Children from about three years old want a scooter that they can balance on from the first day. Their parents want one that grows with the child and goes into a car boot or under a hall bench. We need a folding three-wheel kick scooter, with two wheels in front and one behind, that steers when the child leans.

The child stands on it with one foot, pushes with the other, and must be able to brake with both hands on the grips. A parent adjusts the bar and folds the scooter without tools. It lives outdoors and in sheds, meets rain, puddles and grit, and is dropped and ridden into kerbs. It is sold as a toy, so EN 71-1 applies. That standard sets the smallest front wheel and handlebar end.

| Need | Target or limit |
|---|---|
| Output | 60,000 a year |
| Rider | up to 50 kg; 750 N on the deck without lasting damage |
| Push on the bar, at any height | 500 N down, 200 N fore and aft, 100 N sideways |
| Toy safety | EN 71-1; front wheels at least 120 mm, handlebar ends at least 40 mm |
| Width | at most 300 mm |
| Room for one foot | at least 180 x 90 mm |
| Deck above ground | at most 75 mm |
| Bar height | lowest setting at most 640 mm; at least 100 mm of adjustment, in steps of 10 mm or less |
| Turning radius | at most 2 m; returns to straight by itself |
| Hand force to release height or fold | 15 to 40 N |
| Folded, bar lowest | at most 700 x 300 x 220 mm; stays folded |
| Brake | no drag when released |
| Mass | at most 2.8 kg |

---

**What the loads do**

The bar sets the hardest load case. With the bar raised, 200 N fore or aft acts more than half a metre above any fold joint near the deck, so the stem, the joint and the frame around it are sized by bending. The 500 N downward load has to pass through whatever locks the height. The light rider matters too: a 15 kg child must be able to lean the deck, or the scooter won't steer.

**Steering by leaning**

I consider two steered knuckles with a tie rod, and one beam that carries both wheels and swings on a single kingpin. The knuckles need two kingpins and two rod joints, all of which wear and add play. The beam needs one pivot. Its price is room: at 20 degrees of lock each wheel centre swings about 115 x sin 20 = 39 mm forward or back, square to the kingpin, so the nose must stay narrow. I accept that.

The kingpin leans 35 degrees forward at the top. At 20 degrees of lock the wheels point asin(sin 20 x cos 35) = 16.3 degrees into the turn, while the deck leans 11.8 degrees. With a 450 mm wheelbase the radius is 450 / tan 16.3 = 1.5 m. A 50 degree rake would give 12.7 degrees and 2.0 m, right on the limit. A 20 degree rake steers well but makes the deck much stiffer to lean.

One compression spring sits in matching windows of the beam's fork and the chassis, so either direction squeezes it. It is 2.4 mm wire, 19 mm across, 51.5 mm free and 44 mm fitted. At 9.2 N/mm the preload is 69 N, and on a 35 mm arm that is 2.4 Nm. Leaning therefore starts at 2.4 / sin 35 = 4.2 Nm, which a 15 kg child makes by shifting 29 mm. A strut on the beam meets the hinge seat's front wall at full lock, so that a knock on one wheel does not have to pass through the kingpin's hood.

**A low deck and a flat fold**

The rear wheel is 80 mm. A 120 mm wheel would lift its arch by 40 mm and, at the same clearance, the folded stem with it, to about 228 mm at the bar. The stem folds back 82 degrees. At 90 degrees it would lie 88 mm above ground, inside an arch that rises above 100 mm.

The fold pivot is 88 mm up. A sleeve on the stem locks the joint: its square foot drops into a socket about 62 mm above the pivot. A straight-sided foot needs clearance to enter, and 0.2 mm there becomes 0.2 x 606 / 62 = 2 mm at the raised bar. So the foot is a 4 degree wedge, pushed in by a spring, with 2.5 mm left to sink as it wears. Lifting the sleeve 19 mm frees the stem. Folded, the same foot snaps into a second notch.

The outer tube is 30 x 1.5 mm 6061-T6. At the socket's top, 200 N x 536 mm over a section modulus of 912 mm³ gives 118 MPa, about half of yield. A 25 mm tube would reach 175 MPa and squeeze the tube inside it. A nylon plug backs the tube at the pivot and houses the sleeve's spring.

**Height that can't creep**

A clamp collar holds only as hard as the parent tightens it: at a friction of 0.2, 500 N needs 2.5 kN of grip. A spring button in a row of 8 mm holes leaves only 2 mm of wall between them at 10 mm steps. I use a toothed strip in a channel of the inner tube and a two-toothed latch on the stem. The pitch is 5 mm and the travel 120 mm. The load runs from strip to latch to a 3 mm pin, then into a guide bush that stands on the outer tube's end. The groove flanks are angled so that load in either direction turns the teeth inward. A key in the bush stops the bar twisting, and a steel pin meets that key's end at full height.

**Brake and wheels**

A three-year-old's hand is weak, so the heel does the braking. A hinged flap over the rear wheel presses a steel shoe on the tyre, and a torsion spring lifts it again. All three wheels have polyurethane tyres moulded on PP hubs with ten spokes, and two 608 bearings on M8 axles. A spacer between the inner rings lets the axle be tightened without loading the balls sideways.

**Making 60,000 a year**

That volume suits moulding, so I put many functions into few pieces. The chassis is one moulding in PA6-GF30: kingpin hood, hinge seat, deck frame and rear fork. It is open from below, so one core forms the ribs, and side cores form the cross bores. The coloured deck shell is PP on ten screws. The beam is moulded round two knurled steel inserts that take the axle screws. Bush, T-joint, sleeve, latch and strip are also glass-filled nylon, the latch cover ABS, the grips and bumper ring TPE. Tubes are sawn, drilled and anodised. Kingpin and fold pivot are the same cold-headed shoulder bolt. Bearings, screws, washers, lock nuts, rivets and standard pins are bought.

**Putting it together**

The beam goes under the hood first, then spring, bottom bracket and greased kingpin. Rear wheel and brake follow. The stem, with plug, sleeve and lock pin already in it, stands in its seat on the pivot bolt, and the shell is lowered over it. Then come the front wheels. The inner tube slides in with its strip, and the bush is pressed over it and pinned. Latch and cover follow, then ring, T-joint, crossbar, rivets and grips.

**Check against the brief**

- Output: the processes suit 60,000 a year; not costed.
- 750 N on the deck: to be tested. I estimate 18 MPa in the PP shell against about 30. A load left standing should stay below about 650 N.
- Bar loads: to be tested. With only two long ribs between its side walls, the frame's neck behind the hinge seat would carry an estimated 82 MPa under 200 N backward, against about 105 for damp nylon, and give way near 255 N. A 50 kg rider hanging back can pull that hard and would fall, so for a margin of two the neck needs 2 x 82 / 105 = 1.6 times that section modulus, and so does the deck frame behind it, which is hardly stronger. Three more ribs, 3.6 mm thick at the root, therefore run from under the hinge seat to the back of the deck. They raise the modulus 1.66 times, which leaves 82 / 1.66 = 49 MPa. The strip should yield near 630 N of lasting downward load.
- EN 71-1: the wheels are met at 120 mm, but with no margin, so the tyre's tolerance must lie upward. The bar ends are met, at 42 mm across the end cap, which still lies inside the 51 mm of the soft fins; a 38 mm cap would miss by 2 mm unless the fins counted. The height lock is missed: as I read the standard, tool-free adjustment needs a second lock, and I have only the latch. This must be solved before sale. The bar needs a second lock with its own release, which holds it if the latch opens; room and hand force have to be worked out.
- Width: met, 271 mm over the axle screws.
- Foot room: met, about 200 mm from the foot of the nose to the rise of the wheel arch, on a shell 108 to 112 mm wide. Its rounded edges lie about 4 mm lower at 45 mm from the middle.
- Deck height: met, 64 mm over the tread ridges.
- Bar height: met, 574 to 694 mm in 5 mm steps.
- Turning: met, 1.5 m. Return to straight is to be tested; the spring gives about 6.5 Nm at lock, against an estimated 2.5 Nm from a 50 kg rider.
- Release forces: met by the springs, about 18 to 23 N at the latch's lip and 17 to 35 N at the sleeve; the force for the second height lock is still open. Sticking of the wedge is to be tested.
- Folded: met, 617 x 271 x 181 mm, held by the second notch.
- Brake drag: met, with the shoe 3.8 mm off the tyre. Stopping power is to be tested.
- Rain, grit and drops: not shown. Rust on the bought pins, grit in the latch and the sliding tubes, and falls on the bar and the latch cover have to be tested before release.
- Mass: met, 2.54 kg by calculation, 0.09 kg of it in the three added ribs; the changes still to come must stay within the other 0.26 kg.

Some weak spots remain. The raised bar keeps about 6 mm of play. A knock above roughly 870 N on one front wheel can break the steering stop, and a hard crash can exceed that. The stop and the wall it meets must both be thickened to outlast a kerb strike at riding speed with 50 kg aboard; that load has to be measured first. The lock pin has only 0.9 mm of wall round its thread, so the torque its screw may be tightened to has still to be worked out. The bearings are listed as plain 608s, which are open, and nothing else keeps water out of them, so the order must ask for 608s with rubber seals. Their seats are left as moulded, so the fit will vary with shrinkage; the first mouldings must be measured and the mould corrected to suit.

Three changes are not in the model below: the second height lock, the thicker steering stop with its wall, and the sealed bearings. Until all three are in, the height lock, the kerb strike and the rain are not met, and I won't release it.

design.py (build123d, millimetres) builds the pieces and their assembly, and ends with product, the parts list, where each made piece names the folder of its shop programs. Its other words: bodies: what moves as one, the first standing still; joins: how the copies of a body hold; joints: a tree, each at 0 in the pose drawn; after: joints that move first; holds_by: the pair that keeps a setting, or hand, or load; stops: copies that meet at the end of a range; rolls: how it runs on the floor; springs: their two ends; order: each copy with the way it comes from, and how far; show: about six seconds of the product at work; along: threaded on before the wire is fixed; window: a spring in windows of both bodies; carries: the load of its use; yearly: how many are made in a year; spec: the ratings, loads, sizes and flows of such a product. Part 1 of 2:

FILE: design.py
"""Children's three-wheel scooter: lean steering, folding stem, latched telescopic bar, foot brake."""
import math
from functools import cache
from itertools import accumulate, pairwise

from build123d import *


DRAFT = 0.55
SLOPE = math.tan(math.radians(DRAFT))
UP = (Align.CENTER, Align.CENTER, Align.MIN)
SIDES = (1, -1)
STRETCH = 0.97  # bore of a rubber sleeve, as a share of its tube
TIGHT = 0.1  # of a moulded socket that is pressed on its tube

# Wheels
TRACK, FRONT_Y, FRONT_R, FRONT_W, FRONT_RIM = 230, -50, 60, 39, 51
REAR_Y, REAR_R, REAR_W, REAR_RIM = 400, 40, 24, 32  # rear wheel
SPOKES = 10  # of each hub
BEARING_D, BEARING_W, BORE, SPACER_L = 22, 7, 8, 5  # bearing 608 on an M8 axle
SPACER_D, SPACER_WALL = 12, 1.8
HUB_W = 2 * BEARING_W + SPACER_L
HUB_IN = -3  # inner face of the front hub, from the tyre's middle

# Axle beam: it carries both front wheels and swings on one raked kingpin; sizes are square to the kingpin
RAKE, TRAIL, LOCK = 35, 16, 20
KING = Pos(0, FRONT_Y, FRONT_R) * Rot(RAKE, 0, 0) * Pos(0, -TRAIL, 0)
AXLE_SEAT = TRACK / 2 + HUB_IN
BEAM_H, BEAM_WALL, BEAM_RIB_T, BEAM_TIP = 12, 4.2, 3.6, AXLE_SEAT - 2
BEAM_HALF = [(22, -32.5, 3, .7), (33, -28.5, 3, .7), (42, -22, 5.5, .68), (51, -14.5, 21, .65), (59, -8, 31, .62), (70, -1, 30, .58),
             (82, 3.4, 28.6, .56), (96, 3.8, 28.3, .55), (BEAM_TIP, 4, 28, .55)]  # station, front edge, rear edge, fullness
BEAM_RIBS = [(0, 0), (19, -31), (33, 2), (66, -1), (64, 29)]  # a zigzag against twist; its third leg leads the rear wall's pull straight into the arm
BEAM_BACK_L = 82  # the straight part of the rear wall
BEAM_CORNERS = [(0, -4.6, 0, BEAM_BACK_L), *[(s * 43.2, -0.4, s * 43, 12) for s in SIDES]]  # square the hollow under the fork: x, y, turn, length
BEAM_CORE_D, BEAM_CORES = 3.6, [(s * 35, 1.3) for s in SIDES]
INSERT_D, INSERT_L, INSERT_TAP_DRILL, INSERT_TAP_L, INSERT_DRILL_L = 13, 30, 6.8, 18.5, 22.5

# Kingpin, centring fork and spring
KING_D, KINGPIN_L, KINGPIN_THREAD_L, KINGPIN_HEAD, SOCKET_SHARE = 10, 44, 13, (17, 4.5, 5), 0.6  # head: across, high, hexagon socket
KINGPIN_D, WASHER_T, THRUST_T = KING_D - 0.1, 1.6, 2
BOSS_R, BOSS_LOW, BOSS_TOP, EYE_T = 9.5, -13, 18, 5
UPPER_EYE, EYE_TOP = BOSS_TOP + THRUST_T, BOSS_TOP + THRUST_T + EYE_T
LOWER_EYE = EYE_TOP + 0.3 - KINGPIN_L
FORK_MID, FORK_T, FORK_R, FORK_PLAY, STEER_ARM = 10.4, 4.4, 51, 0.6, 35
FORK_ROOT = [(0, -5), (42, -5), (51, 13), (48, 18), (44, 10.3), (40, 6.2), (33, 4.3), (0, 4.3)]
CENTRING_D, CENTRING_WIRE, CENTRING_L = 19, 2.4, 44
CENTRING = KING * Pos(0, STEER_ARM, FORK_MID)
CENTRING_Y, CENTRING_Z = CENTRING.position.Y, CENTRING.position.Z
FORK_LOW, HOOD_LOW = FORK_MID - FORK_T / 2, FORK_MID + FORK_T / 2 + FORK_PLAY
HOOD_X, HOOD_WALL = 12, 4.2

# Chassis
FLOOR, PLATE_Z, WALL = 30, 56, 3
NECK_Y, NOSE_REST_Y, NOSE_REST_Z = -23.5, -61, 104
HOOD = [(-87, 57), (-86.8, 66), (NOSE_REST_Y - 5, NOSE_REST_Z), (NOSE_REST_Y + 5, NOSE_REST_Z), (-21.5, 140), (-21.5, 57)]
PLAN = [(32, -22), (32, 62), (42, 135), (42, 305), (46, 345), (46, REAR_Y - 15), (29, REAR_Y - 12), (29, REAR_Y + 14)]  # deck frame
RIB_X, RIB_T, CROSS_RIBS, BRACES = 18.3, 2.6, (21, 98, 325), (140, 215, 290)
FORK_GAP, FORK_SEAT = HUB_W + 2 * SPACER_L, PLAN[-1][0] - 0.3
WELL_Y = REAR_Y - REAR_R - 4
DECK_SCREWS, WELL_FLOOR, WELL_T = [(s * 29.3, y) for y in BRACES for s in SIDES], 42, 3
TAIL_SCREWS, TAIL_SEAT = [(s * 37.5, 372) for s in SIDES], PLATE_Z - WALL
NOSE_SCREWS, NOSE_SEAT = [(s * 37.5, 33) for s in SIDES], 85
BRACKET_SCREWS, BRACKET_T, JAW_X = [(s * 26, y) for y in (-10, 48) for s in SIDES], 3, 18
PILOT, HARD_PILOT = 3.3, 3.6  # for 4.2 tapping screws, in PP and in glass-filled nylon

# Fold joint
PIVOT_Z, FOLD, LIFT = 88, 82, 19
SEAT_TOP, SEAT_X, CHEEK_X, CHEEK_SEAT = 158, 19.5, 15.15, KINGPIN_L / 2 + 0.15
SLEEVE_TOP, SLEEVE_W, SLEEVE_PLAY, LOCK_PIN_Z, LOCK_SEAT = 201.5, 36, 0.3, 173, 18.5
FOOT_H, WEDGE, TAKE_UP, EARS = 16, 4, 2.5, (43, 12, 12)  # the sleeve's wedge: height, taper, room to sink; its ears: across, long, high
FOOT_CORE_D, FOOT_CORES = 3.2, [(s * x, y) for x, y in [(13.3, -13.3), (14.3, 12.8)] for s in SIDES]
SLEEVE_Z = SEAT_TOP - FOOT_H
SLEEVE_H, NOTCH, NOTCH_Z = SLEEVE_TOP - SLEEVE_Z, SLEEVE_W / 2, SLEEVE_Z - TAKE_UP
PIN_D, PIN_THREAD = BORE - 0.2, 6
LOCK_PIN_HEAD, LOCK_TAP_DRILL, LOCK_TAP_L, LOCK_DRILL_L = (10.5, 3.3, 4), 5, 12, 14.5
LOCK_SLOT_Z, LOCK_SLOT_L = LOCK_PIN_Z - TAKE_UP, TAKE_UP + LIFT - (BORE - PIN_D) / 2
FOLDED = Pos(0, 0, PIVOT_Z) * Rot(-FOLD, 0, 0)
TOWER = [(NECK_Y, FLOOR), (NECK_Y - 0.6, 93), (NECK_Y - 0.6, 104), (-22.2, SEAT_TOP), (NOTCH, SEAT_TOP),
         (60, 100), (60.3, 86), (86, 86), (96, PLATE_Z), (96.3, FLOOR)]
SHOULDER, SHOULDER_Y = [(31.1, FLOOR), (30, NOTCH_Z), (22.2, NOTCH_Z), (22, SLEEVE_Z + EARS[2] - 0.5)], 23  # stiffens the cheeks
STOP_X, STOP_Z = SHOULDER[0][0] - 0.5, (-8, 4)  # the beam's steering stops meet the shoulders' front wall edge-on
STOP = [(STOP_X, 50), (STOP_X, 45.5), (46, 43.5), (48, 47.5)]  # outline of one, as it lies at full lock
POCKETS, SADDLE_Y, LEDGE_Y = [(PLATE_Z + 0.5, 112), (115.5, NOTCH_Z - 3.4)], -8, 84
FOLD_SPRING_D, FOLD_WIRE, FOLD_SPRING_L, FOLD_SPRING_Z = 20, 1.6, 46, LOCK_PIN_Z + PIN_D / 2

# Deck shell; a row is: station, half width, low edge, widest line, high edge, fullness below and above
SHELL_T, SKIRT_Z, DECK_Z = 2.8, 32, 63
NOSE = [(26, 62.9, -100, -55, 140, .79, .55), (56, 62.5, -99.5, -55, 130, .79, .55), (80, 62.2, -98, -55, 98, .77, .55),
        (100, 61.8, -92, -55, 82, .74, .56), (113, 61.4, -85, -52, 72, .72, .58), (119, 55, -80, -42, 68, .7, .6),
        (126, 44.5, -73, -28, 62, .7, .64), (134, 40.3, -63, -16, 56, .72, .68), (144, 35.8, -48, -8, 46, .76, .74),
        (152, 33, -36, -4, 37, .8, .8), (154.5, 27, -28, -3, 29, .84, .84)]
DECK = [(y, a, 29, 29, top, k, k) for y, a, top, k in [  # deck and rear wheel arch
    (40, 42, DECK_Z, .95), (90, 51, DECK_Z, .95), (140, 56, DECK_Z, .95), (270, 56, DECK_Z, .95), (318, 56, DECK_Z, .95), (334, 56, 67, .9),
    (360, 56, 94, .7), (396, 56, 110, .65), (428, 54, 105, .65), (450, 48, 84, .68), (459, 36, 56, .7), (461, 22, 42, .7)]]
NOSE_EDGE = [(0, 56.5), (28, 59), (42, 64), (51.5, 71.5), (57.5, 81)]
ARCH = [(-86, 58), (-78, 80), (-58, 97), (-24, 108), (8, 96), (28, 55), (55, SKIRT_Z)]  # opening over the steering
SLOT_W, SLOT_Y, SLOT_Z = 44, -23.2, 74
FLAP_SLOT_Y, TAIL_Z, AXLE_NOTCH = 331, 60, 20  # below the flap the tail is closed, and ties the arch's sides together
TREADS = range(150, 311, 20)

# Brake
BRAKE_Y, BRAKE_Z, BRAKE_TILT, BRAKE_TRAVEL = 347, 72, 12, 4.5
BRAKE = Pos(0, BRAKE_Y, BRAKE_Z) * Rot(BRAKE_TILT, 0, 0)
FLAP_W, FLAP_T, FLAP_RIM = 62, 2.6, -6
FLAP = [(y, 37, -8, -8, top, .7, .7) for y, top in [(-16, -6.5), (-12.5, 2), (-7, 8.5), (3, 13.5), (18, 20), (39, 26.5), (62, 28.5), (86, 20), (100, 5), (104, -6.5)]]
BRAKE_PIN_D, BRAKE_PIN_L, BRAKE_PIN_HEAD, LUG_X, LUG_T, EAR_X, EAR_T = 5, 36, 7.4, 11, 4, 15.2, 3.8
SHOE_Y, SHOE_L, SHOE_W, SHOE_T, SHOE_PITCH, SHOE_Z = 48.5, 60, 20, 1.5, 46, 1.5
SHOE_HOLE, SHOE_H, SHOE_BEND = 3.8, 12, 1.5
COIL_R, COIL_WIRE, COIL_TURNS, COIL_PITCH, COIL_LEG = 4, 1.2, 4, 1.4, 14
COIL_ANGLE = 360 * COIL_TURNS + 90 - BRAKE_TILT
COIL_L = COIL_PITCH * COIL_ANGLE / 360

# Stem
OUTER_D, INNER_D, BAR_D, TUBE_WALL = 30, 23, 22, 1.5
HOUSING_Z, HOUSING_H, HOUSING_T, SOCKET, PEG_Z, PEG_D = 437, 84, 2.2, 29.5, 10, 6
OUTER_Z, HINGE_FLANGE_T = PIVOT_Z - 11, 2
OUTER_L = HOUSING_Z + SOCKET - OUTER_Z
HOUSING = [(z, a, -d, 0, d, .6, .6) for z, a, d in [(0, 19.5, 19.5), (2, 22, 21), (8, 23, 21.5), (22, 24.2, 22), (42, 24.8, 22), (62, 23.8, 21.5),
                                                    (78, 22.4, 20), (82, 20.5, 18.5), (HOUSING_H, 16.8, 16.3)]]
HOUSING_SCREWS, SPINE_Y = [(s * 19.6, 42) for s in SIDES], -26
BUSH_LOW_R, BUSH_TOP_R, FLANGE_T = 18.2, 15.2, 3
BUSH_PINS, BUSH_PIN_D, BUSH_PIN_L = (9, 21), 4, 6  # on each side
BAR_Z, BAR_L, TEE_W, TEE_LOW, RIVET_GRIP, RIVET_HOLE = 624, 252, 47.6, -44, 6, 4.1
BAR_RIVETS, STEM_RIVETS = (-14, 14), (-21, -36)
INNER_Z, INNER_L = 317, 295
RING_H = 6
CHANNEL_W, CHANNEL_Y, KEY_W, KEY_Y = 10.2, -5.6, 6, 9
PLUG_FLOOR, PLUG_H, PLUG_PIN_Z, PLUG_PIN_D, PLUG_PIN_L = 2.5, 17, 8, 4, 26
STOP_PIN_Z, STOP_PIN_D, STOP_PIN_L = 77, 5, 18  # stands in the keyway and meets the bush's key at full height
LOWEST = HOUSING_Z + HOUSING_H + FLANGE_T - (BAR_Z + TEE_LOW - RING_H)
HIGHEST = HOUSING_Z + SOCKET - (INNER_Z + STOP_PIN_Z + STOP_PIN_D / 2)

# Latch and strip
PITCH, GROOVES, STRIP_T, GROOVE_DEPTH, STRIP_PEG_D = 5, 28, 4.6, 1.8, 5
STRIP_FOOT, STRIP_PEGS = 12, range(90, 266, 35)
UPPER_FLANK, LOWER_FLANK, LEAD_IN = 8, 19, 0.7
LATCH_Y, LATCH_Z, LATCH_W, LATCH_LOW, LATCH_TOP, LATCH_SWING = -14.8, 45, 16, -11.2, 26.4, 7.6
LATCH_FACE, LATCH_BACK, PAWL_Z, LATCH_SPRING_Z = -11.5, -9.2, 19, -7.5
LATCH_SPRING_D, LATCH_WIRE, LATCH_PIN_D, LATCH_PIN_L = 6.5, 0.8, 3, 24
LATCH = Pos(0, LATCH_Y, HOUSING_Z + LATCH_Z)
FIRST_GROOVE = HOUSING_Z + LATCH_Z + PAWL_Z - HIGHEST - INNER_Z

# T-joint and grips
TEE = [(z, a, -d, 0, d, k, k) for z, a, d, k in [(TEE_LOW, 14.1, 14.1, .56), (-35, 15, 14.2, .56), (-26, 16.6, 14.3, .56), (-18, 18.5, 14.4, .52),
                                                 (-13, 21.3, 14.5, .5), (0, 21.5, 14.8, .72), (9, 21, 14, .66), (14, 19, 11.5, .6),
                                                 (17.5, 15, 7, .56), (18.3, 11, 3.5, .56)]]
CROWN = [(z, a, -d, 0, d - 1.2, .62, .62) for z, a, d in [(-16, 15, 14.8), (-8, 16.5, 16.2), (5, 17, 16.5), (14, 15.5, 13.5), (19.5, 11, 8), (22, 3.5, 2.5)]]
TEE_CORE_D, TEE_CORES = 3.2, [(15, -6, -15), (13, -3, 14.3)]  # thick corners, cored from behind
GRIP_X, GRIP_L, FIN_Z, FIN_PITCH, FIN_ROOT = 26.3, 107, 81, 4.3, 15
FIN_RADII, DIMPLES = (22.5, 24.3, 25.5, 24.3, 22.2), (21, 41, 61)


def turned(*points):
    """The outline of (radius, z) points, turned about z."""
    with BuildPart() as part:
        with BuildSketch(Plane.XZ):
            Polygon(*points, align=None)
        revolve(axis=Axis.Z)
    return part.part


def slab(points, width, draft=0):
    """The side outline of (y, z) points, so wide across x."""
    with BuildPart() as part:
        with BuildSketch(Plane.YZ):
            Polygon(*points, align=None)
        extrude(amount=width / 2, both=True, taper=draft)
    return part.part


def block(width, length, z0, z1, x=0, y=0, draft=DRAFT):
    """A rib or pad, width x length at z0, that narrows toward z1."""
    with BuildPart() as part:
        with BuildSketch(Plane.XY.offset(z0)), Locations((x, y)):
            Rectangle(width, length)
        less = 2 * abs(z1 - z0) * math.tan(math.radians(draft))
        with BuildSketch(Plane.XY.offset(z1)), Locations((x, y)):
            Rectangle(width - less, length - less)
        loft(ruled=True)
    return part.part


def post(d, z0, z1, draft=DRAFT):
    """A boss or cored hole, d across at z0, that narrows toward z1."""
    return turned((0, z0), (d / 2, z0), (d / 2 - abs(z1 - z0) * math.tan(math.radians(draft)), z1), (0, z1))


def flowing(rows, plane=Plane.XY, wall=0, half=False, count=22):
    """A smooth body along the plane's normal; with wall, the room in it; with half, only what lies above its widest line."""
    for _ in range(6):
        rows = [rows[0], *([u + t * (v - u) for u, v in zip(a, b)] for a, b in pairwise(rows) for t in (.25, .75)), rows[-1]]
    inside = [r for r in rows if rows[0][0] + wall <= r[0] <= rows[-1][0] - wall]
    run = [0, *accumulate(math.dist(a[:5], b[:5]) for a, b in pairwise(inside))]
    sections = []
    for i in range(count):
        s, _, _, mid, _, k_low, k_high = min(zip(run, inside), key=lambda p: abs(p[0] - run[-1] * i / (count - 1)))[1]
        near = [(r, math.sqrt(wall ** 2 - (r[0] - s) ** 2)) for r in rows if abs(r[0] - s) <= wall]
        a, low, high = min(r[1] - w for r, w in near), max(r[2] + w for r, w in near), min(r[4] - w for r, w in near)
        mid -= wall / 2 * half
        edges = [Edge.make_line((-a, mid, s), (a, mid, s))] if half else []
        for end, k in [(high, k_high), (low, k_low)][:2 - half]:
            lean = 0.02 * (end - mid) * half
            edges += [Edge.make_bezier((x * a, mid, s), (x * (a - lean), mid + k * (end - mid), s), (x * k * a, end, s), (0, end, s)) for x in SIDES]
        sections.append(plane.location * Wire(edges))
    return Solid.make_loft(sections)


ALONG_X = Plane((0, 0, 0), x_dir=(0, 0, -1), z_dir=(1, 0, 0))
ALONG_Y = Plane((0, 0, 0), x_dir=(-1, 0, 0), z_dir=(0, 1, 0))
TO_X, TO_Y, FLIP = Rot(0, 90, 0), Rot(-90, 0, 0), Rot(180, 0, 0)
BOTH_SIDES = [Rot(0, s * 90, 0) for s in SIDES]
INSERTS = [Pos(0, TRAIL) * side * Pos(0, 0, AXLE_SEAT) for side in BOTH_SIDES]


def mirrored(half):
    """The whole outline from its +x half."""
    return [*half, *[(-x, *rest) for x, *rest in half[::-1] if x]]


def beam_body(height=BEAM_H, wall=0, fullness=None):
    rows = [(x, height, front, (front + rear) / 2, rear, fullness or k, fullness or k) for x, front, rear, k in sorted(mirrored(BEAM_HALF))]
    return flowing(rows, ALONG_X, wall, count=41)


def beam_room(wall):
    """The hollow that is cored from below."""
    return Pos(0, 0, -BEAM_H - 1) * beam_body(2 * BEAM_H + 1, wall, 0.95)


def fork_outline():
    """The centring fork, with the window for its spring."""
    window_y = STEER_ARM - CENTRING_D / 2 - 1.5
    with BuildSketch() as fork:
        Circle(FORK_R)
        Polygon(*mirrored([*FORK_ROOT[:4], (FORK_ROOT[3][0], FORK_R)]), align=None, mode=Mode.INTERSECT)
        with Locations((0, window_y + FORK_R / 2)):
            RectangleRounded(CENTRING_L, FORK_R, 1.5, mode=Mode.SUBTRACT)
    return fork.sketch


def beam_moulding():
    """The beam as moulded, round its two inserts; z is the kingpin."""
    with BuildPart() as beam:
        add(beam_body())
        with BuildSketch(Plane.XY.offset(FORK_LOW)):
            add(fork_outline())
        extrude(amount=FORK_T, taper=DRAFT)
        with BuildSketch(Plane.XY.offset(FORK_LOW)):
            Polygon(*mirrored(FORK_ROOT), align=None)
            add(fork_outline(), mode=Mode.INTERSECT)
        extrude(amount=-FORK_LOW - 4, taper=DRAFT)
        add(block(BEAM_BACK_L, 6, FORK_LOW, 2 - BEAM_H, y=1.1))  # deepens the rear wall
        with BuildSketch() as stops:  # steering stops
            Polygon(*STOP, rotation=-LOCK, align=None)
            mirror(about=Plane.YZ)
        for z in STOP_Z:
            extrude(stops.sketch, abs(z), dir=(0, 0, z), taper=DRAFT)
        with BuildPart(mode=Mode.PRIVATE) as room:
            add(beam_room(BEAM_WALL))
            add([Pos(x, y) * Rot(0, 0, turn) * block(length, 8, -BEAM_H - 1, FORK_LOW + 0.2) for x, y, turn, length in BEAM_CORNERS])
            add(block(2 * (AXLE_SEAT - INSERT_L - 2.5), 100, -BEAM_H - 1, BEAM_H), mode=Mode.INTERSECT)
            for s, (a, b) in [(s, ends) for s in SIDES for ends in pairwise(BEAM_RIBS)]:
                a, b = Vector(s * a[0], a[1]), Vector(s * b[0], b[1])
                add(Plane((a + b) / 2, x_dir=b - a, z_dir=(0, 0, 1)).location * block((b - a).length, BEAM_RIB_T, BEAM_H, -BEAM_H - 2), mode=Mode.SUBTRACT)
        add(room.part, mode=Mode.SUBTRACT)
        add(turned((0, BOSS_LOW), (BOSS_R - 0.3, BOSS_LOW), (BOSS_R, FORK_MID), (BOSS_R - 0.15, BOSS_TOP), (0, BOSS_TOP)))
        with Locations(*BEAM_CORES):
            add(post(BEAM_CORE_D, BOSS_TOP, FORK_LOW - 1), mode=Mode.SUBTRACT)
        add(post(KING_D - 1, BOSS_LOW, BOSS_TOP, -DRAFT), mode=Mode.SUBTRACT)
    return beam.part


def make_axle_beam():
    with BuildPart() as beam:
        add(beam_moulding())
        add([place * turned(*insert_outline()) for place in INSERTS], mode=Mode.SUBTRACT)
        add(post(KING_D, BOSS_LOW, BOSS_TOP, 0), mode=Mode.SUBTRACT)
    return beam.part


def insert_outline():
    r = INSERT_D / 2
    return [(0, -INSERT_L), (r - 1, -INSERT_L), (r, 1 - INSERT_L), (r, -1), (SPACER_D / 2, 0), (0, 0)]


def tapped_hole(d, drill, tap_l, drill_l):
    """A blind hole from z = 0 upward."""
    return turned((0, 0), (d / 2, 0), (d / 2, tap_l), (drill / 2, tap_l), (drill / 2, drill_l), (0, drill_l + 0.3 * drill))


def make_axle_insert():
    """The axle screw clamps the bearings against its end. The diamond knurl that locks it in the beam is drawn plain"""
    with BuildPart() as insert:
        add(turned(*insert_outline()))
        add(FLIP * tapped_hole(BORE, INSERT_TAP_DRILL, INSERT_TAP_L, INSERT_DRILL_L), mode=Mode.SUBTRACT)
    return insert.part


def below(z):
    """All that lies under this height, measured along the kingpin."""
    return KING * Solid.make_box(400, 300, 100).translate((-200, -150, z - 100))


def narrowing(x, z, toward):
    """All that lies within x of the middle at height z, with draft up to the top (1) or down to the floor (-1)."""
    wide, narrow = (0, 200)[::toward]
    return block(2 * (x + abs(z - wide) * SLOPE), 600, wide, narrow)


def hood_rooms():
    """Under the hood's roof: the room for the beam's boss, and the centring spring's pocket."""
    pocket = block(100, 40, FLOOR, 130, y=CENTRING_Y - CENTRING_D / 2 + 18.6)
    return [room & below(UPPER_EYE) for room in (narrowing(HOOD_X, CENTRING_Z, 1), pocket & narrowing(CENTRING_L / 2, CENTRING_Z + CENTRING_D / 2, 1))]

def hood():
    """Reaches over the beam with the kingpin's upper eye; the fork swings in slots between the spring's seats."""
    seat_x, seat_y = CENTRING_L / 2 + HOOD_WALL, STEER_ARM - CENTRING_D / 2 + 3
    lip = [(KING * Pos(0, seat_y, z)).position for z in (FORK_MID, FORK_MID - CENTRING_D / 2 - 1)]
    with BuildPart() as part:
        add(slab(HOOD, 40) & narrowing(HOOD_X + HOOD_WALL, CENTRING_Z, 1))
        add(narrowing(HOOD_X, PLATE_Z, -1) - below(EYE_TOP), mode=Mode.SUBTRACT)
        add(block(2 * seat_x + 0.6, 34, PLATE_Z, 130, y=CENTRING_Y + 2.2) & below(UPPER_EYE + WALL))
        add(below(HOOD_LOW), mode=Mode.SUBTRACT)
        lips = slab([*[(p.Y, p.Z) for p in lip], (NECK_Y + 2, PLATE_Z - 4), (NECK_Y + 2, 100)], 60)
        add(lips & narrowing(seat_x, CENTRING_Z, -1) & below(FORK_LOW - FORK_PLAY))
        add(hood_rooms(), mode=Mode.SUBTRACT)
    return part.part

def tower():
    """The hinge seat, as a solid: two cheeks with their horns, and the shoulders that stiffen them."""
    with BuildPart() as part:
        add(slab(TOWER, 70))
        with Locations((0, 0, PIVOT_Z)):
            horn = Cylinder(math.hypot(NOTCH, SEAT_TOP - PIVOT_Z), 70, rotation=(0, 90, 0), mode=Mode.PRIVATE)
        add(horn & block(70, 60, PIVOT_Z, SEAT_TOP, y=NOTCH + 30, draft=0))
        shoulders = Rot(0, 0, 90) * slab(mirrored(SHOULDER), 100) & block(100, 80, FLOOR, SEAT_TOP, y=SHOULDER_Y - 39.8)
        shoulders -= block(100, 10, SEAT_TOP, NOTCH_Z, y=-NOTCH - 7)
        add(narrowing(SEAT_X, SEAT_TOP, 1) + shoulders, mode=Mode.INTERSECT)
    return part.part


def shoulder_pockets():
    """On the +x side."""
    return [TO_X * block(z1 - z0, 40, 60, SEAT_X, -(z0 + z1) / 2, -0.2) for z0, z1 in POCKETS]


def saddle_room():
    """Under the saddle, where the tube's foot swings."""
    return slab([(NECK_Y + 3, FLOOR - 1), (NECK_Y + 4.1, NOTCH_Z - 4), (SADDLE_Y, NOTCH_Z - 4), (SADDLE_Y + 1.1, FLOOR - 1)], 40) & narrowing(CHEEK_X + 0.6, NOTCH_Z, 1)


def stem_rooms():
    """Between the cheeks, before and behind the wall that the folded stem lies on."""
    outlines = [[(y0, PLATE_Z), (y0 - 1.1, SEAT_TOP + 5), (y1 + 1.1, SEAT_TOP + 5), (y1, PLATE_Z)] for y0, y1 in [(SADDLE_Y + 0.5, LEDGE_Y - WALL), (LEDGE_Y, 110)]]
    return [slab(outline, 40) & narrowing(CHEEK_X, PIVOT_Z, -1) for outline in outlines]


def wedge(across, length, depth):
    """The sleeve's foot with its ears, or the socket that it wedges in; z = 0 is the foot's sole."""
    with BuildPart() as foot:
        with BuildSketch(Plane.XY.offset(FOOT_H)):
            Rectangle(SLEEVE_W, SLEEVE_W)
            with Locations((0, NOTCH - length / 2)):
                Rectangle(across, length)
        extrude(amount=-depth, taper=WEDGE)
    return foot.part


def upright_notch():
    return Pos(0, 0, SLEEVE_Z) * wedge(70, EARS[1] + 0.5, FOOT_H + TAKE_UP)


def deck_frame(wall=0):
    """The deck's frame with the rear fork; with wall, the room under it."""
    with BuildPart() as part:
        with BuildSketch(Plane.XY.offset(FLOOR)):
            Polygon(*mirrored(PLAN), align=None)
            with Locations((0, WELL_Y + 50)):
                Rectangle(FORK_GAP - 0.1, 100, mode=Mode.SUBTRACT)
            if wall:
                offset(amount=-wall, kind=Kind.INTERSECTION)
        extrude(amount=PLATE_Z - FLOOR - wall, taper=DRAFT)
    return part.part


def folded_notch(width):
    return FOLDED * Pos(0, 0, SLEEVE_Z - PIVOT_Z) * Solid.make_box(width, SLEEVE_W + 0.1, 45).translate((-width / 2, -NOTCH - 0.05, 0))


def chassis_moulding():
    toe = BRAKE * Pos(0, FLAP[0][0], FLAP_RIM), BRAKE * Pos(0, FLAP[0][0] + 6, FLAP_RIM)
    under = PLATE_Z - WALL + 0.5
    with BuildPart() as chassis:
        add([tower(), hood(), deck_frame()])
        add(deck_frame(WALL), mode=Mode.SUBTRACT)
        ribs = [block(RIB_T + 0.4, WELL_Y - PLAN[0][1] - 3, under, FLOOR, s * RIB_X, (WELL_Y + PLAN[0][1]) / 2) for s in SIDES]
        ribs += [block(90, RIB_T, under, FLOOR, y=y) for y in (*CROSS_RIBS, REAR_Y - 6.5, REAR_Y + 6.5)]
        ribs += [block(RIB_T + 1, CROSS_RIBS[-1] - CROSS_RIBS[0], under, FLOOR, x, (CROSS_RIBS[0] + CROSS_RIBS[-1]) / 2)
                 for x in (-RIB_X / 2, 0, RIB_X / 2)]  # stiffen the neck and the deck against a pull on the bar
        ribs += [Pos(0, y) * Rot(0, 0, 42 * (-1) ** i) * block(120, RIB_T, under, FLOOR) for i, y in enumerate(BRACES)]  # carry the rider's lean forward
        add([rib & deck_frame(WALL / 2 - 1.2) for rib in ribs])
        add([saddle_room(), *stem_rooms(), upright_notch(), folded_notch(50)], mode=Mode.SUBTRACT)
        add([p for pocket in shoulder_pockets() for p in (pocket, mirror(pocket, Plane.YZ, mode=Mode.PRIVATE))], mode=Mode.SUBTRACT)
        add(post(OUTER_D + 0.2, NOTCH_Z - 5, NOTCH_Z + 1, -DRAFT), mode=Mode.SUBTRACT)  # saddle for the upright stem
        add(block(2 * SEAT_X - 3, WALL, PLATE_Z, PIVOT_Z - 14, y=CROSS_RIBS[0]))  # ties the shoulders together
        add([Pos(0, 0, PIVOT_Z) * side * post(20, SEAT_X - 1, CHEEK_SEAT) for side in BOTH_SIDES])
        for s in SIDES:
            with BuildSketch(Plane.YZ.offset(s * LUG_X)):  # brake lug, with the toe that the flap rests on
                Polygon((toe[0].position.Y - 0.3, PLATE_Z - 1), *[(t.position.Y, t.position.Z) for t in toe],
                        (BRAKE_Y - 5.3, BRAKE_Z + 1.4), (BRAKE_Y + 5.5, BRAKE_Z), (BRAKE_Y + 7, PLATE_Z - 1), align=None)
                with Locations((BRAKE_Y, BRAKE_Z)):
                    Circle(5.5)
                    Circle(BRAKE_PIN_D / 2 + 0.12, mode=Mode.SUBTRACT)
            add(extrude(amount=LUG_T, both=True, mode=Mode.PRIVATE) & block(LUG_T + 0.3, 60, PLATE_Z - 1, 80, s * LUG_X, BRAKE_Y))
        add(block(2 * LUG_X, 3, PLATE_Z - 1, PLATE_Z + 7, y=BRAKE_Y - COIL_R - COIL_WIRE / 2 - 1.4))  # bears the brake spring
        add([Pos(x, y) * post(4.5, TAIL_SEAT - 1, PLATE_Z, 0) for x, y in TAIL_SCREWS], mode=Mode.SUBTRACT)
        with Locations(*DECK_SCREWS):
            add(post(14.2, under, WELL_FLOOR))
            add([post(9.2, PLATE_Z + 1, WELL_FLOOR + WELL_T), post(4.5, WELL_FLOOR - 1, PLATE_Z, 0)], mode=Mode.SUBTRACT)
        with Locations(*NOSE_SCREWS):
            add(post(15.6, FLOOR, NOSE_SEAT + WELL_T))
            add([post(10, FLOOR, NOSE_SEAT), post(4.5, NOSE_SEAT - 1, NOSE_SEAT + WELL_T, 0)], mode=Mode.SUBTRACT)
        with Locations(*BRACKET_SCREWS):
            add(post(8.8, under, FLOOR))
            add(post(HARD_PILOT, FLOOR, under - 2), mode=Mode.SUBTRACT)
        for y, z, d in [(0, PIVOT_Z, KING_D), (REAR_Y, REAR_R, BORE + 0.2)]:
            add(Pos(0, y, z) * TO_X * post(d, -35, 35, 0), mode=Mode.SUBTRACT)
        add([Pos(0, REAR_Y, REAR_R) * side * post(16, FORK_SEAT, FORK_SEAT + 4, 0) for side in BOTH_SIDES], mode=Mode.SUBTRACT)  # flat seats for head and nut
    return chassis.part


def make_chassis():
    with BuildPart() as chassis:
        add(chassis_moulding())
        add(KING * post(KING_D, UPPER_EYE - 1, EYE_TOP + 1, 0), mode=Mode.SUBTRACT)
    return chassis.part


@cache
def shell_body(wall=0):
    deck = flowing(DECK, ALONG_Y, wall, half=True, count=44) & block(200, 2 * (DECK[-1][0] - wall), 20, 120, draft=2)
    return flowing(NOSE, wall=wall, count=30) + deck


@cache
def under_shell():
    """All that lies below the shell's rim."""
    with BuildPart() as part:
        with BuildSketch(Plane.YZ):
            with BuildLine():
                Spline(*ARCH)
                Polyline(ARCH[-1], (500, SKIRT_Z), (500, 0), (ARCH[0][0], 0), ARCH[0])
            make_face()
            with Locations((REAR_Y, REAR_R)):  # lets the rear axle and its key through
                Circle(AXLE_NOTCH / 2)
                Polygon(*mirrored([(AXLE_NOTCH / 2, 0), (AXLE_NOTCH / 2 + 3, -AXLE_NOTCH)]), align=None)
        extrude(amount=100, both=True)
        with BuildSketch(Plane.XZ.offset(60)):
            with BuildLine():
                Spline(*[(-x, z) for x, z in NOSE_EDGE[:0:-1]], *NOSE_EDGE)
                x, z = NOSE_EDGE[-1]
                Polyline((x, z), (100, z), (100, 0), (-100, 0), (-100, z), (-x, z))
            make_face()
        extrude(amount=80)
    return part.part


def stem_slot():
    return block(SLOT_W + 1, 124, SEAT_TOP, SLOT_Z, y=SLOT_Y + 61.5)


def flap_slot():
    with BuildPart() as slot:
        with BuildSketch(Plane.XY.offset(TAIL_Z)), Locations((0, FLAP_SLOT_Y + 75)):
            RectangleRounded(FLAP_W + 2.4, 150, 3.5)
        extrude(amount=60, taper=-DRAFT)
    return slot.part


def make_deck_shell():
    under = DECK_Z - SHELL_T / 2
    screws = [(x, y, WELL_FLOOR, 15) for x, y in DECK_SCREWS] + [(x, y, TAIL_SEAT, 26.5) for x, y in TAIL_SCREWS] + [(x, y, NOSE_SEAT, 30.5) for x, y in NOSE_SCREWS]
    with BuildPart() as shell:
        add(shell_body())
        add([shell_body(SHELL_T), under_shell(), stem_slot(), flap_slot()], mode=Mode.SUBTRACT)
        ribs = [block(2, 216, 80, PLATE_Z, x, 217) for x in (-RIB_X, 0, RIB_X)]
        ribs += [block(2.6, 64, 156, NOSE_REST_Z, s * (HOOD_X + HOOD_WALL / 2), NOSE_REST_Y) - slab(HOOD, 40) for s in SIDES]  # the nose rests on the hood's walls
        ribs += [block(130, 2.5, 138, NOSE_REST_Z, y=NOSE_REST_Y), *[block(2.2, 2 * SHOULDER_Y - 4, 156, NOTCH_Z, s * 25) for s in SIDES]]  # and on the shoulders
        ribs += [block(20, 2.4, 100, PLATE_Z, x + math.copysign(12.5, x), y) for x, y in TAIL_SCREWS]  # the wheel arch rests on the frame
        ribs += [block(2.2, 44, 140, NOSE_SEAT + 15, x, y) for x, y in NOSE_SCREWS]
        bosses = [Pos(x, y) * post(8.4, z + WELL_T, 130, -DRAFT) for x, y, z, _ in screws]
        add([part & shell_body(SHELL_T / 2) for part in (*ribs, *bosses)])
        add([Pos(x, y, z + WELL_T) * post(PILOT, 0, depth) for x, y, z, depth in screws], mode=Mode.SUBTRACT)
        with BuildSketch(Plane.XY.offset(under)), Locations(*[(0, y) for y in TREADS]):
            SlotOverall(60, 5)
        extrude(amount=2.2, taper=15)
    return shell.part


def jaw_room():
    """Under the lower eye, for the kingpin's head."""
    return block(2 * (JAW_X - HOOD_WALL), 34, FLOOR - BRACKET_T, 70, y=NECK_Y - 20.5) & below(LOWER_EYE)


def bracket_moulding():
    """Closes the neck from below; its jaw carries the kingpin's lower eye and cradles the centring spring."""
    low, x, tip = FLOOR - BRACKET_T, BRACKET_SCREWS[0][0] + 5.5, NECK_Y - 42
    with BuildPart() as bracket:
        with BuildSketch(Plane.XY.offset(low)) as plate:
            Polygon(*mirrored([(JAW_X, tip + 6), (x, NECK_Y - 6), (x, BRACKET_SCREWS[-1][1] + 5.5)]), align=None)
            fillet([v for v in plate.vertices() if v.Y > tip + 7], 5.5)
        extrude(amount=BRACKET_T, taper=1)
        add(block(2 * JAW_X, NECK_Y - tip, low, 70, y=(NECK_Y + tip) / 2) & below(BOSS_LOW - 0.5))
        cradle = CENTRING * Pos(0, 1.5, 1.5) * TO_X * post(CENTRING_D + 4, -JAW_X - 1, JAW_X + 1, 0)
        add([block(HOOD_WALL, 21, low, CENTRING_Z - 2, s * (JAW_X - HOOD_WALL / 2), NECK_Y - 10.5) - cradle for s in SIDES])
        add(jaw_room(), mode=Mode.SUBTRACT)
        front, rear = NECK_Y + 3.2, CROSS_RIBS[0] - RIB_T / 2  # a spigot between the neck's walls takes the side loads off the screws
        add(block(2 * RIB_X - RIB_T - 0.2, rear - front, FLOOR, FLOOR + 6, y=(front + rear) / 2, draft=1))
        add(block(2 * RIB_X - 3 * RIB_T, rear - front - 2 * RIB_T, FLOOR + 6, FLOOR, y=(front + rear) / 2, draft=1), mode=Mode.SUBTRACT)
        with Locations(*BRACKET_SCREWS):
            add(post(4.5, low, FLOOR, 0), mode=Mode.SUBTRACT)
    return bracket.part


def make_bottom_bracket():
    with BuildPart() as bracket:
        add(bracket_moulding())
        add(KING * post(KING_D, LOWER_EYE - 1, BOSS_LOW, 0), mode=Mode.SUBTRACT)
    return bracket.part


def make_hub(rim, width, boss_z):
    """z is the axle, 0 the tyre's middle; the bearing boss starts at boss_z."""
    edge, seat = width / 2 - 0.5, BEARING_D / 2 - 0.13
    low, high = boss_z + 1, boss_z + HUB_W - 1
    with BuildPart() as hub:
        add(turned((rim - 3.4, 0), (rim - 3.1, edge), (rim - 0.3, edge), (rim, 1.5), (rim + 4, 1.3),
                   (rim + 4, -1.3), (rim, -1.5), (rim - 0.3, -edge), (rim - 3.1, -edge)))
        with PolarLocations(rim + 4, 12, 15):  # notches that key the tyre
            Cylinder(3, 4, mode=Mode.SUBTRACT)
        add(turned((0, boss_z), (14.2, boss_z), (14.4, 0), (14.2, boss_z + HUB_W), (0, boss_z + HUB_W)))
        sweep_back = math.radians(38)
        points = [(r * math.cos(f * sweep_back), r * math.sin(f * sweep_back)) for r, f in [(12.7, 0), (rim / 2 + 5, 0.75), (rim - 2.1, 1)]]
        with BuildPart(mode=Mode.PRIVATE) as spoke:
            for z in (low, 0, high):
                with BuildSketch(Plane.XY.offset(z)):
                    SlotArc(Edge.make_three_point_arc(*points), 3 - 0.03 * abs(z))
            loft(ruled=True)
        with PolarLocations(0, SPOKES):
            add(spoke.part)
        z = list(accumulate((boss_z, BEARING_W + 0.1, SPACER_L - 0.2, BEARING_W + 0.1)))
        mouth = seat + (BEARING_W - 0.8) * SLOPE
        add(turned((0, z[0]), (mouth + 0.5, z[0]), (mouth, z[0] + 0.8), (seat, z[1]), (9.8, z[1]), (9.6, boss_z + HUB_W / 2),
                   (9.8, z[2]), (seat, z[2]), (mouth, z[3] - 0.8), (mouth + 0.5, z[3]), (0, z[3])), mode=Mode.SUBTRACT)
    return hub.part


def tyre_blank(radius, width, rim):
    """The tyre's outside, filled to the axle."""
    edge = width / 2 - 0.5
    with BuildPart() as blank:
        with BuildSketch(Plane.XZ):
            with BuildLine():
                Polyline((0, 0), (0, edge), (rim + 0.3, edge))
                TangentArc((radius, 1.2), (rim + 0.3, edge), tangent=(-0.08, 1))
                Polyline((radius, 1.2), (radius, 0), (0, 0))
            make_face()
            mirror(about=Plane.XZ)
        revolve(axis=Axis.Z)
    return blank.part


def make_tyre(radius, width, rim, hub):
    with BuildPart() as tyre:
        add(tyre_blank(radius, width, rim))
        add(hub, mode=Mode.SUBTRACT)
        Cylinder(rim - 2, width, mode=Mode.SUBTRACT)
    return tyre.part


FRONT_TYRE, REAR_TYRE = (FRONT_R, FRONT_W, FRONT_RIM), (REAR_R, REAR_W, REAR_RIM)


@cache
def make_front_hub():
    return make_hub(FRONT_RIM, FRONT_W, HUB_IN)


@cache
def make_rear_hub():
    return make_hub(REAR_RIM, REAR_W, -HUB_W / 2)


def make_front_tyre():
    return make_tyre(*FRONT_TYRE, make_front_hub())


def make_rear_tyre():
    return make_tyre(*REAR_TYRE, make_rear_hub())


@cache
def flap_body(wall=0):
    return flowing(FLAP, ALONG_Y, wall, half=True, count=34) & block(FLAP_W - 2 * wall, 300, -12, 40, draft=1)


def make_brake_flap():
    """The origin is on the pin."""
    seat = SHOE_Z + SHOE_T
    screws = [(0, SHOE_Y + s * SHOE_PITCH / 2) for s in SIDES]
    with BuildPart() as flap:
        add(flap_body())
        add(flap_body(FLAP_T), mode=Mode.SUBTRACT)
        ribs = [block(EAR_T + 60 * SLOPE, 32, 30, FLAP_RIM - 1, s * EAR_X) for s in SIDES]
        ribs += [block(2 * EAR_X, 2.6, 30, COIL_R + COIL_WIRE / 2, y=COIL_LEG - 2), block(2.6, SHOE_PITCH, 30, seat, y=SHOE_Y),
                 block(FLAP_W, 2.6, 30, SHOE_Z + SHOE_H + 0.5, y=SHOE_Y), *[Pos(x, y) * post(7.4, 30, seat) for x, y in screws]]
        add([rib & flap_body(FLAP_T / 2) for rib in ribs])
        add(block(100, 300, FLAP_RIM, -20, draft=0), mode=Mode.SUBTRACT)
        add([Pos(x, y) * post(2.9, seat, top) for (x, y), top in zip(screws, (21.5, 18.5))], mode=Mode.SUBTRACT)
        with Locations(Rot(0, 90, 0)):
            add([post(BRAKE_PIN_D - 0.1, -FLAP_W, FLAP_W, 0), post(BRAKE_PIN_HEAD + 0.4, EAR_X + EAR_T / 2, FLAP_W, 0)], mode=Mode.SUBTRACT)
    return flap.part


def brake_pin_outline():
    r, head = BRAKE_PIN_D / 2, BRAKE_PIN_HEAD / 2
    return [(0, -BRAKE_PIN_L), (r - 0.5, -BRAKE_PIN_L), (r, 1 - BRAKE_PIN_L), (r, 0), (head, 0), (head, 1), (head - 0.6, 1.5), (0, 1.5)]


def make_brake_pin():
    """The knurl under its head, which is pressed into the flap's ear, is drawn plain"""
    return turned(*brake_pin_outline())


def make_brake_shoe():
    with BuildPart() as shoe:
        with BuildSketch(Plane.XZ), Locations((0, SHOE_H)):
            RectangleRounded(SHOE_W, 2 * SHOE_H, SHOE_BEND + SHOE_T)
            offset(amount=-SHOE_T, mode=Mode.SUBTRACT)
            Rectangle(SHOE_W, SHOE_H, align=(Align.CENTER, Align.MIN), mode=Mode.SUBTRACT)
        extrude(amount=SHOE_L / 2, both=True)
        with GridLocations(0, SHOE_PITCH, 1, 2):
            Hole(SHOE_HOLE / 2)
    return shoe.part


def make_brake_spring():
    """z is the pin; the first leg stands on the chassis, the last lifts the flap."""
    with BuildPart() as spring:
        with BuildLine() as wire:
            coil = Helix(COIL_PITCH, COIL_L, COIL_R)
            foot = Line((COIL_R, -COIL_LEG), coil @ 0)
            Line(coil @ 1, coil @ 1 + Vector(0, COIL_LEG).rotate(Axis.Z, COIL_ANGLE))
        with BuildSketch(Plane(foot @ 0, z_dir=foot % 0)):
            Circle(COIL_WIRE / 2)
        sweep(path=wire.wire())
    return spring.part


def make_tube(d, wall, length):
    with BuildPart() as tube:
        with BuildSketch():
            Circle(d / 2)
            Circle(d / 2 - wall, mode=Mode.SUBTRACT)
        extrude(amount=length)
    return tube.part


def make_spacer():
    return make_tube(SPACER_D, SPACER_WALL, SPACER_L)

def make_outer_tube():
    with BuildPart() as tube:
        add(make_tube(OUTER_D, TUBE_WALL, OUTER_L))
        with BuildSketch(Plane.YZ):
            with Locations((0, PIVOT_Z - OUTER_Z)):
                Circle(KING_D / 2)
            with Locations((0, LOCK_SLOT_Z + LOCK_SLOT_L / 2 - OUTER_Z)):
                SlotCenterToCenter(LOCK_SLOT_L, BORE, rotation=90)
            with Locations(*[(0, HOUSING_Z + z - OUTER_Z) for z in BUSH_PINS]):
                Circle(BUSH_PIN_D / 2)
        extrude(amount=OUTER_D, both=True, mode=Mode.SUBTRACT)
    return tube.part

def make_hinge_plug():
    """Backs the tube at the pivot and carries the fold spring in its window; z = 0 is the tube's foot."""
    bore, pivot, web = OUTER_D / 2 - TUBE_WALL, PIVOT_Z - OUTER_Z, 4
    seat, roof = FOLD_SPRING_Z - TAKE_UP - OUTER_Z, FOLD_SPRING_Z + FOLD_SPRING_L - OUTER_Z
    with BuildPart() as plug:
        add(turned((0, -HINGE_FLANGE_T), (2, -HINGE_FLANGE_T), (bore + 0.7, 0.6 - HINGE_FLANGE_T), (bore + 0.7, 0), (bore + TIGHT / 2, 0), (bore + TIGHT / 2, 2 * pivot + 2),
                   (bore - 0.1, 2 * pivot + 4), (bore - 0.1, roof + 3), (bore - 1, roof + web - 0.6), (0, roof + web)))
        for z0, z1 in pairwise((-1, 2 * pivot + 2, 43, 62, 82, roof + 1.5)):
            add([Pos(0, 0, (z0 + z1) / 2) * side * block(z1 - z0 - 2.7, OUTER_D, bore + 1, web / 2) for side in BOTH_SIDES], mode=Mode.SUBTRACT)
        add([Pos(0, 0, pivot) * side * post(KING_D + 7, 0, bore + 1) & post(2 * bore + TIGHT, 0, roof, 0) for side in BOTH_SIDES])
        with BuildSketch(Plane.YZ):
            with Locations((0, (seat + roof) / 2)):
                Rectangle(FOLD_SPRING_D + 0.6, roof - seat)
            with Locations((0, seat)):
                SlotOverall(2 * PIN_D + 2, BORE + 0.4, rotation=90)
        extrude(amount=bore, both=True, taper=-DRAFT, mode=Mode.SUBTRACT)
        add([Pos(0, 0, pivot) * side * post(KING_D + 0.1, 0, bore + 1, -DRAFT) for side in BOTH_SIDES], mode=Mode.SUBTRACT)
    return plug.part


def sleeve_bore():
    return Rot(0, 0, 90) * post(OUTER_D + SLEEVE_PLAY, 0, SLEEVE_H, -DRAFT)


def make_fold_sleeve():
    with BuildPart() as sleeve:
        add(wedge(*EARS[:2], FOOT_H))
        add([block(10, SLEEVE_W, FOOT_H, EARS[2], s * (NOTCH + 5), NOTCH, WEDGE / 2) for s in SIDES], mode=Mode.SUBTRACT)
        for z, width, corner in [(FOOT_H, SLEEVE_W, 0.6), (FOOT_H + 2.5, SLEEVE_W + 0.1, 11), (SLEEVE_H - 12, SLEEVE_W + 0.7, 11.5), (SLEEVE_H - 6, SLEEVE_W + 1.4, 12.5),
                                 (SLEEVE_H - 1.5, SLEEVE_W + 2.6, 13.5), (SLEEVE_H, SLEEVE_W + 2.7, 13.5)]:
            with BuildSketch(Plane.XY.offset(z)):
                RectangleRounded(width, width, corner)
        loft(ruled=True)
        fillet(sleeve.edges().group_by(Axis.Z)[-1], 1.2)
        add(sleeve_bore(), mode=Mode.SUBTRACT)
        with Locations(*FOOT_CORES):
            add(post(FOOT_CORE_D, 0, FOOT_H - 2), mode=Mode.SUBTRACT)
        with Locations(*[Pos(0, 0, LOCK_PIN_Z - SLEEVE_Z) * side for side in BOTH_SIDES]):
            add(turned((0, 17), (9.5, 17), (7, 20.5), (0, 20.5)))
            add(turned((0, 0), (BORE / 2, 0), (BORE / 2, LOCK_SEAT), (5.5, LOCK_SEAT), (5.5, 22), (0, 22)), mode=Mode.SUBTRACT)
    return sleeve.part


def inner_profile(wall=0):
    """The extrusion's outside, or with wall its void: a channel in front for the strip, a keyway behind."""
    with BuildPart() as profile:
        with BuildSketch():
            Circle(INNER_D / 2 - wall)
            with Locations((0, CHANNEL_Y + wall - 5)):
                Rectangle(CHANNEL_W + 2 * wall, 10, mode=Mode.SUBTRACT)
            with Locations((0, KEY_Y - wall + 5)):
                Rectangle(KEY_W + 2 * wall, 10, mode=Mode.SUBTRACT)
        extrude(amount=INNER_L)
        fillet([e for e in profile.edges().filter_by(Axis.Z) if abs(e.center().Y) > 1], 0.4)
    return profile.part


def make_inner_tube():
    with BuildPart() as tube:
        add(inner_profile())
        add(inner_profile(TUBE_WALL), mode=Mode.SUBTRACT)
        with BuildSketch(Plane.XZ), Locations(*[(0, z) for z in STRIP_PEGS]):
            Circle(STRIP_PEG_D / 2)
        extrude(amount=INNER_D, mode=Mode.SUBTRACT)
        with BuildSketch(Plane.XZ), Locations(*[(0, BAR_Z + z - INNER_Z) for z in STEM_RIVETS]):
            Circle(RIVET_HOLE / 2)
        extrude(amount=-INNER_D, mode=Mode.SUBTRACT)
        add(Pos(0, 0, STOP_PIN_Z) * TO_Y * post(STOP_PIN_D, -INNER_D, INNER_D, 0), mode=Mode.SUBTRACT)
        with Locations((0, 0, PLUG_PIN_Z)):
            Cylinder(PLUG_PIN_D / 2 + 0.05, 30, rotation=(0, 90, 0), mode=Mode.SUBTRACT)
    return tube.part


def groove(y, z, play=0):
    """Side outline of a groove in the strip, whose face is at y; with play, of the latch's tooth. A load on either flank draws the tooth in."""
    def upper(depth):
        return y + depth, z + 1.2 - depth * math.tan(math.radians(UPPER_FLANK)) - 2 * play

    def lower(depth):
        return y + depth, z - 0.9 - depth * math.tan(math.radians(LOWER_FLANK)) + play

    throat = lower(LEAD_IN - play)
    return [upper(-0.3), upper(GROOVE_DEPTH - play), lower(GROOVE_DEPTH - play), throat, (y - 0.3, throat[1] - LEAD_IN - 0.3 + 2 * play)]


def make_toothed_strip():
    face = CHANNEL_Y - STRIP_T
    with BuildPart() as strip:
        add(slab([(face, STRIP_FOOT), (CHANNEL_Y, STRIP_FOOT), (CHANNEL_Y, INNER_L - 2), (face, INNER_L - 2)], CHANNEL_W - 0.2, DRAFT))
        add([slab(groove(face, FIRST_GROOVE + i * PITCH), CHANNEL_W, -DRAFT) for i in range(GROOVES)], mode=Mode.SUBTRACT)
        with BuildSketch(Plane.XZ.offset(0.5 - CHANNEL_Y)), Locations(*[(0, z) for z in STRIP_PEGS]):
            Circle(STRIP_PEG_D / 2 + 0.05)
        extrude(amount=-3.3)
        chamfer(strip.edges().group_by(Axis.Y)[-1], 0.4)
    return strip.part


def make_stop_plug():
    """Guides the inner tube's foot."""
    r, bore = OUTER_D / 2 - TUBE_WALL - 0.15, INNER_D / 2 + 0.1
    with BuildPart() as plug:
        add(turned((0, -PLUG_FLOOR), (r - 1, -PLUG_FLOOR), (r - 0.18, -1.5), (r, PLUG_H), (bore + 0.17, PLUG_H), (bore, 0), (0, 0)))
        with Locations((0, 0, PLUG_PIN_Z)):
            Cylinder(PLUG_PIN_D / 2 + 0.06, 30, rotation=(0, 90, 0), mode=Mode.SUBTRACT)
    return plug.part


def bush_bore():
    top, guide, socket = HOUSING_H + FLANGE_T, INNER_D / 2 + 0.1, (OUTER_D - TIGHT) / 2
    return [(0, -FLANGE_T), (socket + 0.5, -FLANGE_T), (socket, -1), (socket, SOCKET), (guide + (top - SOCKET) * SLOPE, SOCKET), (guide, top), (0, top)]


def bush_moulding():
    top = HOUSING_H + FLANGE_T
    pressed = Rot(LATCH_SWING, 0, 0) * Pos(0, LATCH_BACK, LATCH_LOW)
    with BuildPart() as bush:
        add(turned((0, -FLANGE_T), (19, -FLANGE_T), (19, 0), (BUSH_LOW_R, 0), (BUSH_LOW_R, SOCKET + 3), (BUSH_TOP_R, SOCKET + 5.5),
                   (BUSH_TOP_R, HOUSING_H), (16, HOUSING_H), (16, HOUSING_H + 0.8), (13, top), (0, top)))
        fillet(bush.edges().filter_by(GeomType.CIRCLE).group_by(SortBy.RADIUS)[-1], 0.7)
        with Locations(Rot(90, 0, 0)):  # rails that flank the window and carry the latch's pin; its stop post and spring seat
            add([block(3.8, 58, 4, 19, s * (LATCH_W / 2 + 1.9), LATCH_Z + 2) for s in SIDES])
            add(block(6, 3.4, 16, -LATCH_Y - pressed.position.Y, y=LATCH_Z + LATCH_LOW - 2.2))
        with BuildSketch(Plane.XZ.offset(22)), Locations((0, LATCH_Z + 11.4)):
            RectangleRounded(LATCH_W + 0.5, 33, 2.5)
        extrude(amount=-17, taper=DRAFT, mode=Mode.SUBTRACT)
        with Locations(Pos(0, 0, LATCH_Z + LATCH_SPRING_Z) * Rot(90, 0, 0)):
            add(turned((0, -LATCH_Y), (4, -LATCH_Y), (4.2, 22), (0, 22)), mode=Mode.SUBTRACT)
            add(turned((0, 13), (4, 13), (3.8, -LATCH_Y), (1.9, -LATCH_Y), (1.6, 2.5 - LATCH_Y), (0, 2.5 - LATCH_Y)))
        add(turned(*bush_bore()), mode=Mode.SUBTRACT)
        add(block(KEY_W - 0.2, 5, top, SOCKET, y=KEY_Y + 2.7) & post(2 * 12.9, top, SOCKET, 0))  # key
        with Locations((0, 0, PEG_Z)):
            Cylinder(PEG_D / 2 + 0.1, 40, rotation=(90, 0, 0), mode=Mode.SUBTRACT)
        with Locations((0, LATCH_Y, LATCH_Z)):
            Cylinder(LATCH_PIN_D / 2 + 0.06, 30, rotation=(0, 90, 0), mode=Mode.SUBTRACT)
    return bush.part


def make_guide_bush():
    with BuildPart() as bush:
        add(bush_moulding())
        add([Pos(0, 0, z) * TO_X * post(BUSH_PIN_D, -20, 20, 0) for z in BUSH_PINS], mode=Mode.SUBTRACT)
    return bush.part


def make_latch():
    """The origin is on the pin."""
    strip = CHANNEL_Y - STRIP_T - LATCH_Y
    with BuildPart() as latch:
        with BuildSketch(Plane.YZ):
            Polygon((LATCH_BACK, LATCH_LOW), (LATCH_BACK, LATCH_TOP), (LATCH_FACE, LATCH_TOP), (LATCH_FACE, LATCH_LOW + 7),
                    (LATCH_FACE - 2.2, LATCH_LOW + 3), (LATCH_FACE - 1, LATCH_LOW), align=None)
            Circle(3.6)
            with Locations((LATCH_BACK / 2, 0.5)):
                Rectangle(-LATCH_BACK, 4)
        extrude(amount=LATCH_W / 2, both=True, taper=DRAFT)
        with BuildSketch(Plane.XZ), Locations((0, LATCH_LOW + 25)):
            RectangleRounded(LATCH_W + 0.1, 50.1, 2.5)
        extrude(amount=20, both=True, mode=Mode.INTERSECT)
        pawl = [(3, 0), (strip - 0.05, 12), (strip - 0.05, LATCH_TOP - 0.5), (LATCH_BACK - 1, LATCH_TOP - 0.5),
                (LATCH_BACK - 1, LATCH_TOP - 3.5), (0.4, LATCH_TOP - 3.5), (0.4, 12), (-1.5, 0)]
        add([slab(outline, CHANNEL_W - 0.8, DRAFT) for outline in (pawl, groove(strip, PAWL_Z, 0.14), groove(strip, PAWL_Z + PITCH, 0.14))])
        add(Pos(0, 0, LATCH_SPRING_Z) * Rot(90, 0, 0) * post(3.9, 0.5 - LATCH_BACK, -LATCH_BACK - 2.5, 6))
        Cylinder(LATCH_PIN_D / 2 + 0.08, 20, rotation=(0, 90, 0), mode=Mode.SUBTRACT)
    return latch.part
